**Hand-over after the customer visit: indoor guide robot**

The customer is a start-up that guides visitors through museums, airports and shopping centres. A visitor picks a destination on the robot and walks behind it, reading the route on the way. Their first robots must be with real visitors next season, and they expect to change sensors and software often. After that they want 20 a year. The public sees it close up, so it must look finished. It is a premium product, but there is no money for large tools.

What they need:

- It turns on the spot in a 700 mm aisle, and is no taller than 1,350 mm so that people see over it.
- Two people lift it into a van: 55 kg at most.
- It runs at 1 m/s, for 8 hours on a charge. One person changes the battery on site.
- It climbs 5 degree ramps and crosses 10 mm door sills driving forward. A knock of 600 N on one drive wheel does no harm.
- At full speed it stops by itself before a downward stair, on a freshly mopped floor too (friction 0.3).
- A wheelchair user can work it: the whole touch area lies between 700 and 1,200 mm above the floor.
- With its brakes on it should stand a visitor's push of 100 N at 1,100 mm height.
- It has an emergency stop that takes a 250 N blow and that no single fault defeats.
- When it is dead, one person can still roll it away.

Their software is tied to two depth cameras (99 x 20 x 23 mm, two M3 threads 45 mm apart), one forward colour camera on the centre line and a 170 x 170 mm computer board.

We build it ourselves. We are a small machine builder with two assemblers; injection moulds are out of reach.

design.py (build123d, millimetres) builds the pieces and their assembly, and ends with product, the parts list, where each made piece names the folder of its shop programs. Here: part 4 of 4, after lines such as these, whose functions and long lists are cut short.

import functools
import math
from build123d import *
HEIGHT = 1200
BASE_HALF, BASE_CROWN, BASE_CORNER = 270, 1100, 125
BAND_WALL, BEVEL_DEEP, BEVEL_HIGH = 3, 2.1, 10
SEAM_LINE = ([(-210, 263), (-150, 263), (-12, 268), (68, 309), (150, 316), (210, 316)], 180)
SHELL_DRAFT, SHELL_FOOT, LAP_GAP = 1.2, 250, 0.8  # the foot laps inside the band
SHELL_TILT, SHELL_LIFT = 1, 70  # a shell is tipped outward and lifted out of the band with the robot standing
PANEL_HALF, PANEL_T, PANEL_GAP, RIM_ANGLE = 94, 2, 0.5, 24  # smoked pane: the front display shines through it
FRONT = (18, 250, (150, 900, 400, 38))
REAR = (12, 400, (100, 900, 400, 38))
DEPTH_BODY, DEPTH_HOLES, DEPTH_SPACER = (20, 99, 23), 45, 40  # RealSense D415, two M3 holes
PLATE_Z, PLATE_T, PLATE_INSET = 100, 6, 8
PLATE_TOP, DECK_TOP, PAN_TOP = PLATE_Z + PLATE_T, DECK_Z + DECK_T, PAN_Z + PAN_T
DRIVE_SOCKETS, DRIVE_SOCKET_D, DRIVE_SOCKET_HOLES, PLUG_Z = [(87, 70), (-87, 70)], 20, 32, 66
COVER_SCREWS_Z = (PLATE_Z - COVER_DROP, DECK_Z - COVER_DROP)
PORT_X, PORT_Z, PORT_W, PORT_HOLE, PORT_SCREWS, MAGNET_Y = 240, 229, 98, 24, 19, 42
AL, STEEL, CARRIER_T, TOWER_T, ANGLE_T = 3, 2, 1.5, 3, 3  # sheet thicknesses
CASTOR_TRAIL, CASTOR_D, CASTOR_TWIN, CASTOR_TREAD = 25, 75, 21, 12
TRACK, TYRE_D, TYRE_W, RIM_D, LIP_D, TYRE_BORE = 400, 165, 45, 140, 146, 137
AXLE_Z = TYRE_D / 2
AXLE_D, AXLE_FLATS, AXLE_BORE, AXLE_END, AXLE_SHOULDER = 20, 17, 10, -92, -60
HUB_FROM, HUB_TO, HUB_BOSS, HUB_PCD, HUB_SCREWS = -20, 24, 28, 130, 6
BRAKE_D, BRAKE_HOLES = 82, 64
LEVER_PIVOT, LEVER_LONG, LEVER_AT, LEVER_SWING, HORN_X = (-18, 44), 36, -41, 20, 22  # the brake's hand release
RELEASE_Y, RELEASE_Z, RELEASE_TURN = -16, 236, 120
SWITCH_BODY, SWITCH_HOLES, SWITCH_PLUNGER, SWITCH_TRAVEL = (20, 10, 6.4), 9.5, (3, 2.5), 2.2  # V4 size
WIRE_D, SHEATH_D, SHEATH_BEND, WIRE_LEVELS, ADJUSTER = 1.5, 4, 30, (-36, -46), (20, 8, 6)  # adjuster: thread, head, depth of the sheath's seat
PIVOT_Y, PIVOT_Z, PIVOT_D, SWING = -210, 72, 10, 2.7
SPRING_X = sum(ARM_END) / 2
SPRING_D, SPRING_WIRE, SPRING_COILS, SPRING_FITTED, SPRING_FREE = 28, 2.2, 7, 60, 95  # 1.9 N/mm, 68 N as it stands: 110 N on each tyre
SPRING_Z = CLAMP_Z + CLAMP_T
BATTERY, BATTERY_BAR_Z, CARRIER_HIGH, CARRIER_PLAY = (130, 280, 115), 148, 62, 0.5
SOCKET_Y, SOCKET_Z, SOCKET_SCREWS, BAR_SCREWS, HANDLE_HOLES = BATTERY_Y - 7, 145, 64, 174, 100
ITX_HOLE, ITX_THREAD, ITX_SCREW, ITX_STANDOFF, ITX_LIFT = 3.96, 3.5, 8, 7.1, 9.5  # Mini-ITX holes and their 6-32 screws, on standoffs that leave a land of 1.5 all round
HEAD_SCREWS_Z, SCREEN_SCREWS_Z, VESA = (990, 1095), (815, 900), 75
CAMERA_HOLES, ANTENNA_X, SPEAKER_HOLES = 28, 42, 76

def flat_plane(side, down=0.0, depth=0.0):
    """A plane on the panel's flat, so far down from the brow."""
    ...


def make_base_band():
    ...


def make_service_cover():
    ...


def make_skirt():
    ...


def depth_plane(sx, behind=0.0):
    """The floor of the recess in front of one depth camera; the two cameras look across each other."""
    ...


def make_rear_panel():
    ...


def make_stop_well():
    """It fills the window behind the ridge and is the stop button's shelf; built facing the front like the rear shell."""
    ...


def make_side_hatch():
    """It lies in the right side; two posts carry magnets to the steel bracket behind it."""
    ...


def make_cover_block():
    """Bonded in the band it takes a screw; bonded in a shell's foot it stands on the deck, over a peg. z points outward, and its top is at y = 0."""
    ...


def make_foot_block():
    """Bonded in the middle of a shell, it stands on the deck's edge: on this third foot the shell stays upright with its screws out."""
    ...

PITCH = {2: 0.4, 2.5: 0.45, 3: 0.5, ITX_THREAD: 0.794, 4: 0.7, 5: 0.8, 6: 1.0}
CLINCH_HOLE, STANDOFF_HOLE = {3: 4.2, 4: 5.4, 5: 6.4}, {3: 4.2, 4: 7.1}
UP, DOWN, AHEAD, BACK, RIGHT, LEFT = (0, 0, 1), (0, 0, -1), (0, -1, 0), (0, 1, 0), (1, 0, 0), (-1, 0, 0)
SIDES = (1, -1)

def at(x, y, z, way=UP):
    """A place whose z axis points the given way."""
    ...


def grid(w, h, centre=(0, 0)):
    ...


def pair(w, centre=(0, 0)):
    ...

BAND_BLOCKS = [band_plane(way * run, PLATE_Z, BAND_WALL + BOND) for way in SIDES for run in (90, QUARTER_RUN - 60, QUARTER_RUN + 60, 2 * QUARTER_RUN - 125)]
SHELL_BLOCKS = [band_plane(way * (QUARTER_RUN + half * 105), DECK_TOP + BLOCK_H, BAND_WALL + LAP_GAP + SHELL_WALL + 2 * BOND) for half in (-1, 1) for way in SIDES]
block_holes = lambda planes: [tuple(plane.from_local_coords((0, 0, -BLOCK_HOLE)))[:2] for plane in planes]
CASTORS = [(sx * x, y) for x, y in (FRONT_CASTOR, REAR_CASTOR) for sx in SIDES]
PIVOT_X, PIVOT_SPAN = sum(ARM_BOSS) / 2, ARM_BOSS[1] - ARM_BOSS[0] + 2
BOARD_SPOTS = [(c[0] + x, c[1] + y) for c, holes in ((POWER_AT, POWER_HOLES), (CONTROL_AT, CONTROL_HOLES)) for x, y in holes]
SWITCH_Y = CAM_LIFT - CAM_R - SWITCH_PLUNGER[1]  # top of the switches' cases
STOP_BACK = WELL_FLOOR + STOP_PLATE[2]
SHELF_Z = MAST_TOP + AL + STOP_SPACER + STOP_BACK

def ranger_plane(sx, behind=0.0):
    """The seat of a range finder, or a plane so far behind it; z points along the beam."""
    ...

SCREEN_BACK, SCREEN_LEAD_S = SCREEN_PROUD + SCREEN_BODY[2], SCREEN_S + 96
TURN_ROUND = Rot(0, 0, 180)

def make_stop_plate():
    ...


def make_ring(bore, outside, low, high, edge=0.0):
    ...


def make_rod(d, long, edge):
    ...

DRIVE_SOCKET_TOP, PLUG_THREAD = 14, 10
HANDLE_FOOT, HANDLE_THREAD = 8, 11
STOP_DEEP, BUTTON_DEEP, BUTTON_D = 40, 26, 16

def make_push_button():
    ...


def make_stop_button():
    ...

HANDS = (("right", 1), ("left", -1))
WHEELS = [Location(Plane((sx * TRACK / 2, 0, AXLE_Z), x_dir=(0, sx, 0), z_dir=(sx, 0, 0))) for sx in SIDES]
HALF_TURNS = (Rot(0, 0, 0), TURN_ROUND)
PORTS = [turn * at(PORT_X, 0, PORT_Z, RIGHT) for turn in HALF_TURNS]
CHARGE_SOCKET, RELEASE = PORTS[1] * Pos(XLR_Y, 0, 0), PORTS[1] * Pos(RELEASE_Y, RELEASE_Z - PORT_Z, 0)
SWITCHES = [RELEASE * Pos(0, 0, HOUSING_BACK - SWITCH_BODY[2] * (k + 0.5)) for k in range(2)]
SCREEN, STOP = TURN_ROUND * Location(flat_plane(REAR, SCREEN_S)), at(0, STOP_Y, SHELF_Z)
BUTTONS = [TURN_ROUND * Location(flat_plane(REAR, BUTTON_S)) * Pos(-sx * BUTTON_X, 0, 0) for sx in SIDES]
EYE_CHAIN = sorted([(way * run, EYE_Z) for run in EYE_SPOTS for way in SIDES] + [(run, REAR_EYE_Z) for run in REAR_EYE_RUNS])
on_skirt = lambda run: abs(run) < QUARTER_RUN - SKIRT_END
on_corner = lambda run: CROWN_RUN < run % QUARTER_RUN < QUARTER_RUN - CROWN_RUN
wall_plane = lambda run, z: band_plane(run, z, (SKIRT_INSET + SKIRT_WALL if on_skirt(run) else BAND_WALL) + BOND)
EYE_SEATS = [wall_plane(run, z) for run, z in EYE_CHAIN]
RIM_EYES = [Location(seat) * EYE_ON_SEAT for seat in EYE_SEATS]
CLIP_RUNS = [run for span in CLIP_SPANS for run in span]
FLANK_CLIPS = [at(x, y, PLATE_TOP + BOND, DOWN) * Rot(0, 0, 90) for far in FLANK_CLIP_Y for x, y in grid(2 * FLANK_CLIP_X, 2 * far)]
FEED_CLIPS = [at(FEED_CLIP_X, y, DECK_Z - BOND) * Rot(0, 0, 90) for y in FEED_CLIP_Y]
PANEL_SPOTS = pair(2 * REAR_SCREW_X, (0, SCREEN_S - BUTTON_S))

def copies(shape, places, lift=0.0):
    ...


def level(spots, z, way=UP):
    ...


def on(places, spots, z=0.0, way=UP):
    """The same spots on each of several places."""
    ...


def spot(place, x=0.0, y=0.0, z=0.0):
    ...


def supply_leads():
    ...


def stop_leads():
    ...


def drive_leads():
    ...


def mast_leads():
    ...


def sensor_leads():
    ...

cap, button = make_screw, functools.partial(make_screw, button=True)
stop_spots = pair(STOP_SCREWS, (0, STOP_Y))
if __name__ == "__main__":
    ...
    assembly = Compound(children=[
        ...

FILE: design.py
        TURN_ROUND * make_rear_panel(),  # Rear panel-1
        BUTTONS[0] * make_push_button(),  # Reset button-1
        BUTTONS[1] * make_push_button(),  # Power button-1
        *copies(make_ring(BUTTON_D, BUTTON_D + 5, -PANEL_T - 3, -PANEL_T, 0.4), BUTTONS),  # Button nut
        TURN_ROUND * make_stop_well(),  # Stop well-1
        *copies(button(4, 12), level(stop_spots, SHELF_Z)),  # Well screw
        STOP * make_stop_button(),  # Stop button-1
        STOP * Pos(0, 0, -STOP_BACK) * make_stop_plate(),  # Stop plate-1
        STOP * make_ring(22, 29, -STOP_BACK - 5, -STOP_BACK, 0.5),  # Stop button nut-1
        *copies(button(4, 10), on([SCREEN], PANEL_SPOTS)),  # Panel screw
        *copies(make_cover_block(), [Location(plane) for plane in SHELL_BLOCKS + BAND_BLOCKS]),  # Cover block
        *copies(make_foot_block(), HALF_TURNS),  # Foot block
        *copies(cap(5, 16), level(block_holes(BAND_BLOCKS), PLATE_Z - 10, DOWN)),  # Block screw
        make_base_band(),  # Base band-1
        make_skirt(),  # Skirt-1
        *copies(make_side_hatch(), HALF_TURNS),  # Side hatch
        *copies(make_rod(6, 3, 0.2), on(PORTS, pair(2 * MAGNET_Y))),  # Magnet
        make_service_cover(),  # Service cover-1
        *copies(button(4, 10), [at(0, BASE_HALF, z, BACK) for z in COVER_SCREWS_Z]),  # Cover screw
    ])

    def some(piece, *numbers):
        return [f"{piece}-{k}" for k in numbers]

    def run(piece, last, first=1):
        return some(piece, *range(first, last + 1))

    def share(counts, k):
        """The copies that belong to the right (1) or the left (2) side."""
        return [name for piece, count in counts.items() for name in run(piece, k * count, (k - 1) * count + 1)]

    def put(names, way=None, travel=30):
        step = {"put": [names] if isinstance(names, str) else names}
        return step | {"from": [round(v, 5) for v in way], "travel": travel} if way else step

    def group(name, *steps):
        return {"group": name, "steps": list(steps)}

    def made(material, finish, *names):
        return {name: {"folder": name.lower().replace(" ", "_"), "material": material, "finish": finish} for name in names}

    def bought(name, what, finish=None, grams=None, threads=None, **more):
        return {name: {k: v for k, v in {"bought": what, "finish": finish, "grams": grams, "threads": threads, **more}.items() if v}}

    def thread(d, spots, start, end, male=False, pitch=None):
        return [{"male": male, "d": d, "pitch": pitch or PITCH[d], "from": [x, y, start], "to": [x, y, end]} for x, y in spots]

    def joined(how, names, to):
        return [[name, to, how] for name in names]

    def drive_steps(k, hand, sx):
        out, inward, of = (sx, 0, 0), (-sx, 0, 0), lambda piece, count=1: run(piece, k * count, (k - 1) * count + 1)
        return [
            group(
                f"{hand} hub", put(of("Hub")), put(of("Outer bearing inner ring") + of("Outer bearing outer ring"), inward, 50),
                put(of("Encoder ring"), inward, 45), put(of("Rotor"), inward, 45),
            ),
            group(
                f"{hand} hub cover", put(of("Hub cover")), put(of("Drive pin", 2), inward),
                put(of("Inner bearing inner ring") + of("Inner bearing outer ring"), out),
            ),
            group(
                f"{hand} wheel", put(of("Axle")), put(of("Stator"), out, 45), put(of("Stator screw", 4), out), put(of("Encoder head"), out),
                put(of("Slot grommet"), UP), put(of("Axle bushing"), inward),
                put(f"@{hand} hub cover", inward, 90), put(f"@{hand} hub", out, 60), put(of("Hub screw", HUB_SCREWS), inward),
                put(of("Tyre"), out, 55), put(of("Tyre ring"), out), put(of("Ring screw", HUB_SCREWS), out),
                put(of("Brake coil") + of("Brake disc") + of("Brake lever"), inward, 75),
            ),
            group(
                f"{hand} drive", put(f"{hand.capitalize()} arm-1"), put(some("Pivot bush", k), inward), put(some("Pivot bush", k + 2), out),
                put(f"@{hand} wheel", UP, 110), put(of("Axle clamp"), UP), put(of("Clamp screw", 2), UP), put(of("Brake screw", 2), inward, 45),
            ),
            put(of("Pivot block"), DOWN), put(of("Pivot screw", 4), UP),
            group(f"{hand} tower", put(of("Spring tower")), put(of("Spring seat"), DOWN, 60), put(of("Buffer"), DOWN, 60), put(of("Seat screw"), UP, 45)),
            put(f"@{hand} tower", UP, 70), put(of("Tower screw", 4), UP),
            put(of("Drive socket"), UP), put(of("Drive socket screw", 2), UP),
            # Spring and drive go in from below and hang on one pin; with the floor pan and the front castor off and the plugs drawn they come out the same way
            put(of("Spring"), DOWN, 70), put(f"@{hand} drive", DOWN, 80), put(of("Pivot pin"), out, 92), put(of("Pin clip"), AHEAD),
            put(of("Drive plug"), DOWN),
        ]

    def shell_step(name, sy):
        turn = {"at": [0, sy * (BASE_HALF - BAND_WALL - LAP_GAP), SEAM_LINE[0][0][1]], "axis": [1, 0, 0], "angle": -sy * SHELL_TILT}
        return {"put": [name], "turn": turn, "path": [[0, 0, SHELL_LIFT], [0, sy * 320, 0]]}

    def castor_steps(k):
        return [put(some("Castor plate", k) + some("Castor body", k) + some("Castor wheels", k), DOWN), put(run("Castor screw", 4 * k, 4 * k - 3), DOWN, 15)]

    def rim_pieces(skirt):
        """Seats with their sensors, and lead clips, of the skirt or of the band: (copy, what it is bonded to, its plane)."""
        wall, kinds = "Skirt-1" if skirt else "Base band-1", [on_corner(place) for place, _ in EYE_CHAIN]
        for k, ((place, _), corner) in enumerate(zip(EYE_CHAIN, kinds)):
            if on_skirt(place) == skirt:
                seat = f"{'Corner' if corner else 'Sensor'} seat-{kinds[: k + 1].count(corner)}"
                yield from ((seat, wall, EYE_SEATS[k]), (f"Distance sensor-{k + 1}", seat, Plane(RIM_EYES[k])))
        yield from ((f"Lead clip-{k}", wall, wall_plane(place, 0)) for k, place in enumerate(CLIP_RUNS, 1) if on_skirt(place) == skirt)

    def rim_steps(skirt):
        return [put(name, against(plane.z_dir), 15) for name, _, plane in rim_pieces(skirt)]

    floor_clips = run("Lead clip", len(CLIP_RUNS + FLANK_CLIPS + FEED_CLIPS), len(CLIP_RUNS) + 1)
    flank_clips, feed_clips = floor_clips[: len(FLANK_CLIPS)], floor_clips[len(FLANK_CLIPS) :]
    face_out, screen_out = tuple(flat_plane(FRONT).z_dir), tuple(flat_plane(REAR).z_dir.rotate(Axis.Z, 180))
    against = lambda way: tuple(-v for v in way)
    SILVER, SMOKED, BARE, BLACK, ZINC = "#a9abb0 paint", "#1d1e22 plastic", "aluminium", "#17181b plastic", "zinc steel"
    SHEET, BAR = "aluminium 5052-H32", "aluminium 6061-T6"
    CASTOR = "twin-wheel swivel castor 75 mm with ball race and plate, 60 kg"
    BRAKE = "spring-applied brake 24 V 11 W, 5 Nm, with hand release lever"
    RELEASE_SWITCH = "subminiature plunger switch, V4 size, one NC contact, 24 V 5 A"
    SPACER_30 = ("hexagon spacer M4 x 30, female both ends", ZINC, 8, thread(4, [(0, 0)], 0, 10) + thread(4, [(0, 0)], 30, 20))
    PUSH_BUTTON = "push button 16 mm, one NO contact, 24 V 1 A"
    MOTOR = "frameless outrunner motor 24 V 120 W, 4 Nm rated, 12 Nm peak, with Hall sensors"
    ENCODER, STOP_SWITCH = "magnetic ring encoder 5 V, 4096 counts", "emergency stop button 22 mm, two NC contacts, 24 V 5 A"
    SCREWS = {
        "ISO4762 M2x6": ["Range finder screw"], "ISO4762 M2x8": ["Camera screw"], "ISO4762 M2x16": ["Switch screw"],
        "ISO4762 M3x6": ["Board screw", "Depth camera screw"], "ISO4762 M3x8": ["Port screw", "Inertial unit screw"],
        "ISO4762 M4x8": ["Socket screw", "Battery screw", "Device screw", "Bracket screw", "Speaker screw", "Screen screw", "Drive socket screw"],
        "ISO4762 M4x10": ["Stator screw", "Sensor screw", "Stop spacer screw", "Holder screw", "Release screw"], "ISO4762 M4x12": ["Seam screw"],
        "ISO4762 M4x14": ["Hub screw"], "ISO4762 M4x35": ["Fan screw"], "ISO4762 M4x40": ["Brake screw", "Seat screw"],
        "ISO4762 M5x8": ["Slot screw", "Peg screw"], "ISO4762 M5x10": ["Castor screw", "Tower screw", "Angle screw"],
        "ISO4762 M5x12": ["Cap screw"], "ISO4762 M5x16": ["Spacer screw", "Upright screw", "Block screw"], "ISO4762 M5x20": ["Handle screw"],
        "ISO4762 M6x16": ["Pivot screw", "Post screw"], "ISO4762 M6x25": ["Clamp screw"],
        "ISO7380 M4x8": ["Buffer screw"], "ISO7380 M4x10": ["Cover screw", "Ring screw", "Panel screw"], "ISO7380 M4x12": ["Well screw"],
        "ISO7380 M5x12": ["Pan screw"], "TAPPING 3.5x13": ["Knob screw"], "ISO2338 4x24": ["Dowel"],
        "ISO4032 M4": ["Carrier nut"], "ISO4035 M5": ["Adjuster nut"], "ISO4035 M6": ["Antenna nut"], "ISO2338 5x16": ["Drive pin"], "DIN6799 8": ["Pin clip"],
        "STUD M4x12": ["Carrier stud"], **{f"CLINCH M{d}": [f"Clinch nut M{d}"] for d in CLINCH_HOLE},
        "STANDOFF M3x10": ["Board standoff"], "STANDOFF M4x8": ["Cover standoff"], "STANDOFF M4x16": ["Release standoff"], "INSERT M4x8": ["Insert"],
        "INSERT M2x4": ["Range finder insert"], "MAGNET 6x3": ["Magnet"],
        "BEARING 6004": ["Inner bearing inner ring", "Inner bearing outer ring"], "BEARING 6002": ["Outer bearing inner ring", "Outer bearing outer ring"],
    }
    BATTERY_THREADS = [
        {"male": False, "d": 5, "pitch": PITCH[5], "from": [x, BATTERY[1], z], "to": [x, BATTERY[1] - HANDLE_THREAD, z]}
        for x, z in pair(HANDLE_HOLES, (0, BATTERY_BAR_Z - PLATE_TOP - CARRIER_T))
    ]
    SIDES_NAMED = [(1, "right", 1), (2, "left", -1)]
    ON_ARM = {
        "Axle": 1, "Axle bushing": 1, "Slot grommet": 1, "Axle clamp": 1, "Clamp screw": 2, "Stator": 1, "Stator screw": 4, "Encoder head": 1,
        "Brake coil": 1, "Brake screw": 2, "Inner bearing inner ring": 1, "Outer bearing inner ring": 1,
    }
    ON_WHEEL = {
        "Hub": 1, "Hub cover": 1, "Hub screw": HUB_SCREWS, "Rotor": 1, "Encoder ring": 1, "Tyre": 1, "Drive pin": 2, "Brake disc": 1,
        "Tyre ring": 1, "Ring screw": HUB_SCREWS, "Inner bearing outer ring": 1, "Outer bearing outer ring": 1,
    }
    CORNERS = ["front right", "front left", "rear right", "rear left"]

    product = {
        "name": "AROUND G indoor guide robot",
        "yearly": 20,
        "pieces": {
            **made("ABS", SILVER, "Front shell", "Rear shell", "Base band", "Service cover"),
            **made("ABS", BLACK, "Skirt"),
            # The panels are smoked, and let the front display and the range finders' infrared through; the finish gives only their colour
            **made("PC", SMOKED, "Front panel", "Rear panel"),
            **made("PA12", SILVER, "Side hatch"),
            **made("PA12", "#1d1e22 paint", "Top cap"), **made("PA12", "yellow paint", "Stop well"),
            **made("PA12", "white plastic", "Cover block", "Foot block", "Lower seam block", "Upper seam block", "Cable comb", "Release crank"),
            **made("PA12", "black plastic", "Sensor seat", "Corner seat", "Lead clip", "Range finder holder"), **made("PA12", "red paint", "Release knob"),
            **made("mild steel S235", "black paint", "Base plate"),
            **made(BAR, BARE, "Deck post", "Hub", "Hub cover", "Right arm", "Left arm", "Pivot block", "Axle clamp", "Spring seat"),
            **made(SHEET, BARE, "Deck", "Battery bar", "Computer tray", "Lower cross bar", "Upper cross bar"),
            **made(SHEET, BARE, "Head carrier", "Sensor bracket", "Screen bracket", "Tyre ring"),
            **made("aluminium 6063-T6", BARE, "Upright"),
            **made("steel DC01", ZINC, "Battery carrier", "Cover bracket", "Port bracket", "Charge bracket"),
            **made("structural steel S355", ZINC, "Spring tower", "Mast angle", "Mast cap", "Stop plate", "Release housing"),
            **made("steel DC01", "black paint", "Floor pan"),
            **made("alloy steel 42CrMo4", "steel", "Axle"),
            **made("steel C45", "blackened steel", "Pivot pin"),
            **made("spring steel", "steel", "Spring"),
            **made("acetal (POM)", "white plastic", "Pivot bush"),
            **made("FR4", "green plastic", "Power board", "Controller board"),
            **{name: {"bought": what} for what, names in SCREWS.items() for name in names},
            **bought("Castor plate", CASTOR, ZINC, 130), **bought("Castor body", CASTOR, BLACK, 130), **bought("Castor wheels", CASTOR, "#2a2b2e plastic", 130),
            **bought("Stator", MOTOR, "copper", 720), **bought("Rotor", MOTOR, "blackened steel", 360),
            **bought("Encoder head", ENCODER, "green plastic", 6), **bought("Encoder ring", ENCODER, "blackened steel", 15),
            **bought("Brake coil", BRAKE, "blackened steel", 680, thread(4, pair(BRAKE_HOLES), AXLE_SHOULDER, AXLE_SHOULDER + 13)),
            **bought("Brake disc", BRAKE, "steel", 130), **bought("Brake lever", BRAKE, ZINC, 12),
            **bought("Release switch", RELEASE_SWITCH, "black plastic", 2), **bought("Switch plunger", RELEASE_SWITCH, "red plastic", 0.1),
            **bought("Cable adjuster", "Bowden cable adjuster M5 x 20", "nickel", 4, thread(5, [(0, 0)], 0, ADJUSTER[0], True), material="brass"),
            **bought(
                "Drive socket", "keyed flange socket M20 x 1, three 20 A and ten signal contacts", "nickel", 35,
                thread(DRIVE_SOCKET_D, [(0, 0)], -PLATE_T - 2, -PLATE_T - 2 - PLUG_THREAD, True, 1),
            ),
            **bought(
                "Drive plug", "keyed cable plug with coupling nut M20 x 1, three 20 A and ten signal contacts", "nickel", 40,
                thread(DRIVE_SOCKET_D, [(0, 0)], -PLATE_T - 2, -PLATE_T - 2 - PLUG_THREAD, False, 1),
            ),
            **bought("Tyre", "solid polyurethane tyre 165 x 45 for a 140 rim, non-marking", "dark grey rubber", 380),
            **bought("Buffer", "rubber buffer 15 x 15 with M4 thread", "black rubber", 6, thread(4, [(0, 0)], 0, 6.5), material="rubber"),
            **bought("Pan spacer", "hexagon spacer M5 x 65, female both ends", ZINC, 24, thread(5, [(0, 0)], 0, 12) + thread(5, [(0, 0)], 65, 53), material="steel"),
            **bought(
                "Sensor spacer", "hexagon spacer M4 x 40, female both ends", ZINC, 11, thread(4, [(0, 0)], 0, 10) + thread(4, [(0, 0)], 40, 30),
                material="steel",
            ),
            **bought("Stop spacer", *SPACER_30, material="steel"), **bought("Panel standoff", *SPACER_30, material="steel"),
            **bought(
                "Computer standoff", "self-clinching standoff 6-32 x 3/8 inch with the wide barrel of 7.1 (PEM SO-8632-12)", ZINC, 2,
                thread(ITX_THREAD, [(0, 0)], ITX_LIFT, 0), material="steel",
            ),
            **bought("Computer screw", "button head screw 6-32 UNC x 5/16 inch", ZINC, 1, thread(ITX_THREAD, [(0, 0)], 0, -ITX_SCREW, True), material="steel"),
            **bought("Seam washer", "thick washer 4.3 x 14 x 2", ZINC, 2, material="steel"),
            **bought("Slot nut", "T-slot nut M5 for slot 6, with spring ball", ZINC, 2, thread(5, [(0, 0)], -0.5, -5), material="steel"),
            **bought("Cable bushing", "nylon cable bushing for a 20 mm hole", "black plastic", 1, material="PA6"),
            **bought("Axle bushing", "nylon cable bushing for a 10 mm hole", "black plastic", 0.5, material="PA6"),
            **bought("Slot grommet", "oval rubber grommet 9.5 x 13", "black rubber", 0.3, material="rubber"),
            **bought("Distance sensor", "time-of-flight distance sensor module 5 V 0.2 W, 8 x 8 zones over 45 degrees, RS-485 with a stored address", "dark grey plastic", 2),
            **bought("Range finder", "TFmini-S laser range finder 5 V 0.7 W, 850 nm, 2 degree beam, 7 m on a floor of 10 %, 100 Hz, UART", "#0b0b0d plastic", 5),
            **bought("Battery", "LiFePO4 battery pack 25.6 V 30 Ah with protection circuit, thermistor and CAN gauge", "#24458c plastic", 6500, BATTERY_THREADS),
            **bought("Battery handle", "bridge handle, holes 100 apart", "black plastic", 35, material="PA6"),
            **bought("Battery socket", "keyed floating blind-mate battery connector 50 A with charge and data pins", "black plastic", 45),
            **bought("Main fuse", "fuse holder with 30 A 58 V fuse", "black plastic", 55),
            **bought("Charge fuse", "fuse holder with 10 A 58 V fuse", "black plastic", 55),
            **bought("Breaker", "main switch and circuit breaker 32 V 30 A", "red plastic", 45),
            **bought("Charge socket", "charge socket XLR 3-pin female, D size, 28.8 V 8 A", "black plastic", 30),
            **bought("Contactor", "DC contactor 50 A with mirror contact, coil 24 V 2 W", "black plastic", 200),
            **bought("Safety relay", "two-channel safety relay 24 V 2 W with monitored reset and three NO contacts, on a screw foot", "yellow plastic", 190),
            **bought(
                "Motor driver",
                "two-channel brushless servo driver, input 18 to 36 V, 15 A rated and 30 A peak a channel, CAN, safe torque off, brake chopper, two regulated brake outputs",
                "dark grey paint", 480,
            ),
            **bought("Computer", "Mini-ITX computer 45 W, input 12 to 36 V, with graphics processor, radio module, heat sink and cooler", "dark grey paint", 1150),
            **bought("Inertial unit", "inertial measurement unit 5 V 0.2 W, CAN", "orange plastic", 25), **bought("Fan", "fan 60 x 25, 12 V 1.5 W", "black plastic", 55),
            **bought("Fan guard", "plastic finger guard for a 60 mm fan", "black plastic", 7, material="PA6"),
            **bought("Speaker", "boxed speaker 4 ohm 5 W", "black plastic", 90),
            **bought("Antenna", "stub antenna 2.4 and 5 GHz, bulkhead", "black plastic", 12, thread(6, [(0, 0)], 0, -9, True)),
            **bought("Camera", "USB board camera 5 V 1 W with M12 lens", "#0b0b0d plastic", 22, thread(2, grid(CAMERA_HOLES, CAMERA_HOLES), 0, 6.5)),
            **bought(
                "Depth camera", "RealSense D415 depth camera, USB 5 V 2.5 W", "#0b0b0d plastic", 72,
                thread(3, [(0, sy * DEPTH_HOLES / 2) for sy in SIDES], 0, 4),
            ),
            **bought("Front display", "5 inch USB display 5 V 2 W", "#0b0b0d plastic", 110),
            **bought(
                "Screen", "11.6 inch open-frame touch screen 12 V 8 W, VESA 75", "#0b0b0d plastic", 1150,
                thread(4, grid(VESA, VESA), -SCREEN_BACK, 7 - SCREEN_BACK),
            ),
            **bought("Stop button", STOP_SWITCH, "red plastic", 45, thread(22, [(0, 0)], 0, -14, True, 1)),
            **bought("Stop button nut", "ring nut M22 x 1", "black plastic", 3, thread(22, [(0, 0)], -STOP_BACK, -STOP_BACK - 5, False, 1)),
            **bought("Reset button", PUSH_BUTTON, "blue plastic", 12, thread(BUTTON_D, [(0, 0)], 0, -12, True, 1)),
            **bought("Power button", PUSH_BUTTON, "dark grey plastic", 12, thread(BUTTON_D, [(0, 0)], 0, -12, True, 1)),
            **bought("Button nut", "ring nut M16 x 1", "black plastic", 1, thread(BUTTON_D, [(0, 0)], -PANEL_T, -PANEL_T - 3, False, 1)),
        },
        "bodies": {
            "frame": ["Base plate-1"],
            **{f"{hand} arm": [f"{hand.capitalize()} arm-1", *some("Pivot bush", k, k + 2), *share(ON_ARM, k)] for k, hand, _ in SIDES_NAMED},
            **{f"{hand} wheel": share(ON_WHEEL, k) for k, hand, _ in SIDES_NAMED},
            **{f"{hand} brake lever": some("Brake lever", k) for k, hand, _ in SIDES_NAMED},
            "release knob": ["Release knob-1", "Release crank-1", "Knob screw-1"], **{f"plunger {k}": some("Switch plunger", k) for k in (1, 2)},
            **{f"{corner} castor": some("Castor body", k) for k, corner in enumerate(CORNERS, 1)},
            **{f"{corner} castor wheels": some("Castor wheels", k) for k, corner in enumerate(CORNERS, 1)},
        },

        # Screws and nuts that clamp metal are set with medium thread locker; those that bear on plastic have a nylon patch and are hand-tight
        # The outer bearing is free to slide on its axle, so that the hub comes off with it; a retaining compound keeps both outer rings from creeping
        # Distance sensors and the front display stick on by tape that peels off; the release crank's two bearings are greased
        # The skins' blocks are bonded in a jig that holds them by their holes, against the skin's outside; a methacrylate fills what the wall strays by, up to 3
        # The same jig's gauge rod sets the cross bars' height from the deck
        "joins": [
            *[join for k, hand, _ in SIDES_NAMED for join in (
                *joined("press", [f"{piece}-{k}" for piece in ("Inner bearing inner ring", "Axle bushing", "Slot grommet")], f"Axle-{k}"),
                *joined("press", some("Outer bearing outer ring", k) + some("Tyre", k), f"Hub-{k}"),
                *joined("glue", some("Rotor", k) + some("Encoder ring", k), f"Hub-{k}"),
                *joined("press", some("Inner bearing outer ring", k) + run("Drive pin", 2 * k, 2 * k - 1), f"Hub cover-{k}"),
                *joined("glue", some("Encoder head", k), f"Stator-{k}"),
                *joined("press", some("Pivot bush", k, k + 2), f"{hand.capitalize()} arm-1"), *joined("snap", some("Pin clip", k), f"Pivot pin-{k}"),
                *joined("press", some("Cover standoff", k), f"Cover bracket-{k}"), *joined("press", some("Dowel", k, k + 2), f"Upright-{k}"),
                *joined("glue", run("Magnet", 2 * k, 2 * k - 1), f"Side hatch-{k}"),
                *joined("press", some("Insert", k), f"Lower seam block-{k}"), *joined("press", some("Insert", k + 2), f"Upper seam block-{k}"),
            )],
            *joined("press", some("Clinch nut M3", 3, 4), "Port bracket-1"),
            *joined("magnet", run("Magnet", 2), "Port bracket-1"), *joined("magnet", some("Magnet", 3, 4), "Charge bracket-1"),
            *joined("press", run("Carrier stud", 4) + run("Clinch nut M4", 4), "Battery carrier-1"), *joined("press", ["Cable bushing-1"], "Base plate-1"),
            *joined(
                "press",
                run("Clinch nut M3", 2) + run("Clinch nut M4", 32, 5) + run("Clinch nut M5", 8) + run("Board standoff", len(BOARD_SPOTS)) + run("Cable bushing", 7, 2),
                "Deck-1",
            ),
            *joined("press", some("Clinch nut M4", 33, 34), "Lower cross bar-1"),
            *joined("press", run("Computer standoff", 4), "Computer tray-1"), *joined("press", run("Release standoff", 2), "Charge bracket-1"),
            *joined("press", some("Insert", 5, 6) + run("Range finder insert", 4), "Range finder holder-1"),
            *[[name, to, "glue"] for skirt in (True, False) for name, to, _ in rim_pieces(skirt)], *joined("glue", run("Distance sensor", 18, 15), "Base plate-1"),
            *joined("glue", flank_clips, "Base plate-1"), *joined("glue", feed_clips, "Deck-1"),
            *joined("glue", ["Skirt-1", *run("Cover block", 12, 5)], "Base band-1"),
            *joined("glue", ["Front panel-1", "Top cap-1", "Foot block-1", *run("Cover block", 2)], "Front shell-1"),
            *joined("glue", run("Lower seam block", 2) + run("Upper seam block", 2), "Front shell-1"), ["Front display-1", "Front panel-1", "glue"],
            *joined("glue", ["Rear panel-1", "Foot block-2", *some("Cover block", 3, 4)], "Rear shell-1"),
        ],
        "joints": [
            *[
                {
                    "name": f"{hand} suspension", "type": "hinge", "on": "frame", "moves": f"{hand} arm", "at": [sx * PIVOT_X, PIVOT_Y, PIVOT_Z],
                    "axis": [1, 0, 0], "range": [-SWING, SWING],
                }
                for hand, sx in HANDS
            ],
            *[
                {
                    "name": f"{hand} wheel", "type": "hinge", "on": f"{hand} arm", "moves": f"{hand} wheel", "at": [sx * TRACK / 2, 0, AXLE_Z],
                    "axis": [1, 0, 0],
                }
                for hand, sx in HANDS
            ],
            {
                "name": "brake release", "type": "hinge", "on": "frame", "moves": "release knob", "at": spot(RELEASE), "axis": RIGHT,
                "range": [0, RELEASE_TURN],
            },
            *[
                {
                    "name": f"release switch {k}", "type": "slide", "on": "frame", "moves": f"plunger {k}", "at": spot(switch, 0, SWITCH_Y), "axis": DOWN,
                    "range": [0, SWITCH_TRAVEL],
                }
                for k, switch in enumerate(SWITCHES, 1)
            ],
            *[
                {
                    "name": f"{hand} brake lever", "type": "hinge", "on": f"{hand} arm", "moves": f"{hand} brake lever",
                    "at": spot(wheel, *LEVER_PIVOT, LEVER_AT), "axis": [-sx, 0, 0], "range": [0, LEVER_SWING],
                }
                for (hand, sx), wheel in zip(HANDS, WHEELS)
            ],
            *[
                {
                    "name": f"{corner} swivel", "type": "hinge", "on": "frame", "moves": f"{corner} castor", "at": [x, y, PLATE_Z - 10],
                    "axis": [0, 0, 1],
                }
                for corner, (x, y) in zip(CORNERS, CASTORS)
            ],
            *[
                {
                    "name": f"{corner} castor wheels", "type": "hinge", "on": f"{corner} castor", "moves": f"{corner} castor wheels",
                    "at": [x, y - CASTOR_TRAIL, CASTOR_D / 2], "axis": [1, 0, 0],
                }
                for corner, (x, y) in zip(CORNERS, CASTORS)
            ],
        ],
        # The ratio is the mean over the crank's turn: it draws faster at first, and all of its 12.5 by 90 degrees
        "couples": [
            {"follows": f"{hand} brake lever", "drive": "brake release", "ratio": LEVER_SWING / RELEASE_TURN, "cable": True} for hand, _ in HANDS
        ],
        "followers": [{"joint": f"release switch {k}", "between": [f"Switch plunger-{k}", "Release crank-1"], "toward": -1} for k in (1, 2)],
        # The negative half of the suspension's range is reached only over a dip; the buffers give a little beyond each end
        "stops": [stop for k, hand, _ in SIDES_NAMED for stop in (
            {"joint": f"{hand} suspension", "at": SWING, "between": [f"Axle clamp-{k}", f"Buffer-{k}"]},
            {"joint": f"{hand} suspension", "at": -SWING, "between": [f"{hand.capitalize()} arm-1", f"Buffer-{k + 2}"]},
        )] + [{"joint": "brake release", "at": end, "between": ["Release crank-1", "Release housing-1"]} for end in (0, RELEASE_TURN)],
        "springs": [
            {
                "copy": f"Spring-{k}", "from": [f"{hand} arm", [sx * SPRING_X, 0, SPRING_Z]],
                "to": ["frame", [sx * SPRING_X, 0, SPRING_Z + SPRING_FITTED]],
            }
            for k, hand, sx in SIDES_NAMED
        ],
        "drives": [
            {"joint": f"{hand} wheel", "by": [f"Stator-{k}", f"Rotor-{k}"], "rated": 4, "peak": 12, "speed": 696, "brake": True}
            for k, hand, _ in SIDES_NAMED
        ],
        "rolls": {
            "along": [0, -1, 0],
            "wheels": [[f"{hand} wheel", f"Tyre-{k}"] for k, hand, _ in SIDES_NAMED] + [
                [f"{corner} castor wheels", f"Castor wheels-{k}"] for k, corner in enumerate(CORNERS, 1)
            ],
        },
        # Battery rail 25.6 V (20 to 28.8), 30 A: battery socket, main fuse, breaker, first contactor's live stud; the return runs from the socket to the driver's
        #   minus (red and black, 4 mm2)
        # Drive rail 25.6 V, 26 A peak, behind both contactors in series: motor driver; it feeds each stator (orange, 3 x 1.5 mm2, 13 A peak) and each encoder with the
        #   Hall sensors (blue, 5 V) through a drive socket, and each brake (grey, chopped to 24 V 0.5 A, held at half voltage)
        # Board feed 25.6 V, 4 A: from the live stud to the power board's 7 A fuse, and back to the driver's minus (red and black, 1.5 mm2, under 0.5 m)
        # Stop circuit 24 V, 0.27 A of 0.41 (yellow), from the power board's converter (18 to 36 V in): safety relay, contactor coils, safe torque off
        #   Each of the relay's two channels runs through one contact of the stop button, one release switch and one guard relay of the controller board;
        #   it trips if either opens, and closes only on the reset button, after both have been open and with both contactors' mirror contacts shut
        #   Two of its contacts are the driver's safe torque off, which also drops the brakes at once, and the first of them feeds the coils; the third is the precharge
        # Precharge 25.6 V, 1.3 A peak: 375 mA slow fuse, the safety relay's third contact, a relay that is shut for 0.5 s, 22 ohm, drive rail (red, 0.5 mm2)
        #   The controller reads the drive rail back: dead before, above 80 % after; only then it switches the coils' return
        # Guards: the controller board has two processors, which each read both range finders, all rim and floor sensors and the wheel speeds, and each hold one
        #   guard relay by pulses to a watchdog of 22 ms; a drop-off, a driver fault, a silent computer, or wheels that don't slow for an obstacle end the pulses
        #   Each reads both relays back, and they are tried in turn at every start
        # Charge 28.8 V, 8 A: charge socket, charge fuse, the charge pins of the battery's protection circuit, and back (red and black, 1 mm2); the charger's plug
        #   bridges pin 3 to minus, which clears both watchdogs whatever the processors do
        # Computer rail 20 to 28.8 V, 2.2 A behind a 4 A fuse, from the power board; the power button starts it and shuts it down; its USB feeds the camera, depth
        #   cameras and front display, and it drives the screen, speaker and antennas
        # 12 V, 1 A, from the power board: screen and two fans
        # 5 V, 1.3 A, from the power board: controller board, which reads 14 rim and 4 floor sensors (two RS-485 lines) and the range finders (UART, four cores), and talks to the
        #   driver, the inertial unit and the battery's gauge (CAN) and the computer (USB); it ramps at 1 m/s2, and runs at 1 m/s over floor that the range finders
        #   or the depth cameras have seen, elsewhere and backward at 0.25
        "cables": [*supply_leads(), *stop_leads(), *drive_leads(), *mast_leads(), *sensor_leads()],
        "order": [
            put("Base plate-1"), put(["Cable bushing-1", *run("Distance sensor", 18, 15), *flank_clips], UP),
            put(run("Deck post", 4), UP), put(run("Post screw", 4), DOWN),
            *[step for side in SIDES_NAMED for step in drive_steps(*side)],
            *[step for k in range(1, 5) for step in castor_steps(k)],
            group(
                "carrier", put("Battery carrier-1"), put(run("Carrier stud", 4), UP), put(some("Clinch nut M4", 1, 2), BACK),
                put(some("Clinch nut M4", 3, 4), AHEAD), put("Battery socket-1", AHEAD), put(run("Socket screw", 2), AHEAD),
            ),
            put("@carrier", UP, 80), put(run("Carrier nut", 4), DOWN),
            *[group(name, put(f"Cover bracket-{k}"), put(f"Cover standoff-{k}", AHEAD)) for k, name in ((1, "lower cover bracket"), (2, "upper cover bracket"))],
            put("@lower cover bracket", DOWN), put(run("Bracket screw", 2), DOWN),
            group("port", put("Port bracket-1"), put(some("Clinch nut M3", 3, 4), LEFT, 10)),
            group("charge bracket", put("Charge bracket-1"), put(run("Release standoff", 2), LEFT)),
            group(
                "release", put("Release housing-1"), put("Release crank-1", RIGHT, 40),
                *[put([f"Release switch-{k}", f"Switch plunger-{k}"], DOWN, 20) for k in (1, 2)], put(run("Switch screw", 2), RIGHT),
                *[
                    step for k in (1, 2)
                    for step in (group(f"adjuster {k}", put(f"Cable adjuster-{k}"), put(f"Adjuster nut-{k}", AHEAD)), put(f"@adjuster {k}", BACK))
                ],
            ),
            put(run("Pan spacer", 6), DOWN), put(run("Spacer screw", 6), UP),
            group(
                "deck", put("Deck-1"),
                put(run("Clinch nut M3", 2) + run("Clinch nut M4", 26, 5) + run("Clinch nut M5", 8) + run("Board standoff", len(BOARD_SPOTS)), DOWN),
                put(run("Clinch nut M4", 32, 27) + run("Cable bushing", 7, 2), UP), put(feed_clips, DOWN),
                put("@upper cover bracket", DOWN), put("@port", DOWN), put("@charge bracket", DOWN), put(run("Bracket screw", 8, 3), DOWN),
                put("Breaker-1", RIGHT, 40), put(run("Port screw", 2), RIGHT), put("Charge socket-1", LEFT, 40),
                put(some("Port screw", 3, 4), LEFT), put("@release", RIGHT, 40), put(run("Release screw", 2), RIGHT),
                put("Release knob-1", LEFT), put("Knob screw-1", LEFT),
                put(
                    [
                        "Power board-1", "Controller board-1", "Motor driver-1", "Safety relay-1", "Main fuse-1", "Charge fuse-1", "Inertial unit-1",
                        *run("Contactor", 2), *run("Fan", 2),
                    ],
                    UP,
                ),
                put(run("Fan guard", 2), UP),
                put(run("Board screw", len(BOARD_SPOTS)) + run("Device screw", 14) + run("Inertial unit screw", 2) + run("Fan screw", 8) + run("Peg screw", 4), UP, 40),
            ),
            put("@deck", UP, 90), put(run("Post screw", 8, 5), UP),
            *[
                step for k, hand, sx in SIDES_NAMED
                for step in (group(f"{hand} upright", put(f"Upright-{k}"), put(some("Dowel", k, k + 2), (sx, 0, 0))), put(f"@{hand} upright", UP, 200))
            ],
            put(run("Upright screw", 4), DOWN),
            group("pan", put("Floor pan-1"), put(some("Buffer", 3, 4), UP), put(run("Buffer screw", 2), DOWN)),
            put("@pan", DOWN, 60), put(run("Pan screw", 6), DOWN),
            put(run("Slot nut", 24), UP, 850), put(run("Mast angle", 4), UP, 50),
            put(run("Angle screw", 4), UP), put(run("Slot screw", 2), BACK, 12), put(some("Slot screw", 3, 4), AHEAD, 12),
            group("computer", put("Computer tray-1"), put(run("Computer standoff", 4), BACK), put("Computer-1", AHEAD), put(run("Computer screw", 4), AHEAD)),
            put("@computer", AHEAD), put(run("Slot screw", 8, 5), AHEAD), put(run("Cable comb", 2), AHEAD), put(run("Slot screw", 24, 21), AHEAD),
            group("lower bar", put("Lower cross bar-1"), put(some("Clinch nut M4", 33, 34), AHEAD)), put("@lower bar", BACK), put("Upper cross bar-1", BACK),
            put(run("Slot screw", 12, 9), BACK), put("Speaker-1", BACK), put(run("Speaker screw", 2), BACK),
            group("mast cap", put("Mast cap-1"), put(run("Antenna", 2) + run("Stop spacer", 2), UP), put(run("Antenna nut", 2) + run("Stop spacer screw", 2), DOWN)),
            put("@mast cap", UP), put(run("Cap screw", 4), UP),
            group(
                "depth cameras", put("Sensor bracket-1"),
                *[
                    step for k, _, sx in SIDES_NAMED
                    for step in (put(f"Depth camera-{k}", AHEAD), put(run("Depth camera screw", 2 * k, 2 * k - 1), against(depth_plane(sx).z_dir)))
                ],
                put(run("Sensor spacer", 2), BACK), put(run("Sensor screw", 2), AHEAD, 45),
            ),
            group(
                "range finders", put("Range finder holder-1"), put(some("Insert", 5, 6), BACK),
                *[
                    put(run(piece, count * k, count * (k - 1) + 1), ranger_plane(sx).z_dir) for k, _, sx in SIDES_NAMED
                    for piece, count in (("Range finder insert", 2), ("Range finder", 1), ("Range finder screw", 2))
                ],
            ),
            group(
                "head", put("Head carrier-1"), put("Camera-1", AHEAD), put(run("Camera screw", 4), BACK), put("@range finders", AHEAD),
                put(run("Holder screw", 2), BACK), put("@depth cameras", AHEAD, 60), put(some("Sensor screw", 3, 4), BACK),
            ),
            put("@head", AHEAD, 60), put(some("Slot screw", 13, 14), RIGHT), put(some("Slot screw", 15, 16), LEFT),
            group(
                "screen", put("Screen bracket-1"), put(["Screen-1", *run("Panel standoff", 2)], screen_out),
                put(run("Screen screw", 6), against(screen_out)),
            ),
            put("@screen", BACK, 60), put(some("Slot screw", 17, 18), RIGHT, 12), put(some("Slot screw", 19, 20), LEFT, 12),
            group("skirt", put("Skirt-1"), *rim_steps(True)),
            group(
                "band", put("Base band-1"), put("@skirt", BACK, 20), *rim_steps(False),
                *[put(f"Cover block-{k}", against(plane.z_dir)) for k, plane in enumerate(BAND_BLOCKS, 5)],
            ),
            put("@band", DOWN, 330), put(run("Block screw", 8), DOWN),
            *[
                group(f"{name.lower()} {k}", put(f"{name}-{k}"), put(f"Insert-{k + more}", BACK))
                for name, more in (("Lower seam block", 0), ("Upper seam block", 2)) for k in (1, 2)
            ],
            group("face", put("Front panel-1"), put("Front display-1", against(face_out))),
            group(
                "front shell", put("Front shell-1"), *[put(f"@{name} seam block {k}", (-sx, 0, 0)) for name in ("lower", "upper") for k, _, sx in SIDES_NAMED],
                *[put(f"Cover block-{k}", against(SHELL_BLOCKS[k - 1].z_dir)) for k in (1, 2)], put("Foot block-1", BACK), put("@face", AHEAD, 60),
                put("Top cap-1", UP),
            ),
            shell_step("@front shell", -1), put(run("Seam washer", 4), BACK), put(run("Seam screw", 4), BACK),
            group(
                "rear shell", put("Rear shell-1"), *[put(f"Cover block-{k}", against(SHELL_BLOCKS[k - 1].z_dir)) for k in (3, 4)],
                put("Foot block-2", AHEAD), put("Rear panel-1", BACK), put(["Reset button-1", "Power button-1"], screen_out, 35),
                put(run("Button nut", 2), against(screen_out)),
            ),
            shell_step("@rear shell", 1), put(run("Panel screw", 2), screen_out),
            group("stop", put("Stop well-1"), put("Stop button-1", UP, 60), put("Stop plate-1", DOWN, 45), put("Stop button nut-1", DOWN, 45)),
            put("@stop", UP, 80), put(run("Well screw", 2), UP),
            *[
                step for k, hand, sx in SIDES_NAMED
                for step in (
                    group(f"{hand} hatch", put(f"Side hatch-{k}"), put(run("Magnet", 2 * k, 2 * k - 1), (-sx, 0, 0))),
                    put(f"@{hand} hatch", (sx, 0, 0), 40),
                )
            ],
            group("battery", put("Battery-1"), put("Battery bar-1", BACK), put("Battery handle-1", BACK), put(run("Handle screw", 2), BACK, 55)),
            put("@battery", BACK, 420), put(run("Battery screw", 2), BACK),
            put("Service cover-1", BACK), put(run("Cover screw", 2), BACK),
        ],
        "show": [
            {"move": {f"{corner} swivel": 180 for corner in CORNERS}, "seconds": 0.8},
            {"light": True, "seconds": 0.3},
            {"move": {"roll": 700}, "seconds": 2},
            {"move": {"right suspension": SWING, "left suspension": SWING}, "seconds": 0.4},
            {"move": {"right suspension": 0, "left suspension": 0}, "seconds": 0.4},
            {"move": {f"{corner} swivel": 0 for corner in CORNERS}, "seconds": 0.8},
            {"move": {"roll": 0}, "seconds": 2},
        ],
        # 85 W is the mean draw: computer 30, cameras and displays 18, drives 15, brakes, contactors and relay 11, fans, boards and sensors 11
        "spec": {
            "size": [2 * BASE_HALF, 2 * BASE_HALF, HEIGHT], "grams": 45000, "volts": 25.6, "watts": 85, "run_hours": 8,
            "loads": [
                {"on": "Stop button-1", "newtons": 250, "way": DOWN},
                {"on": "Tyre-1", "newtons": 600, "way": UP, "at": [TRACK / 2, 0, 0]},
                {"joint": "right wheel", "newton_metres": 12},
            ],
        },
    }
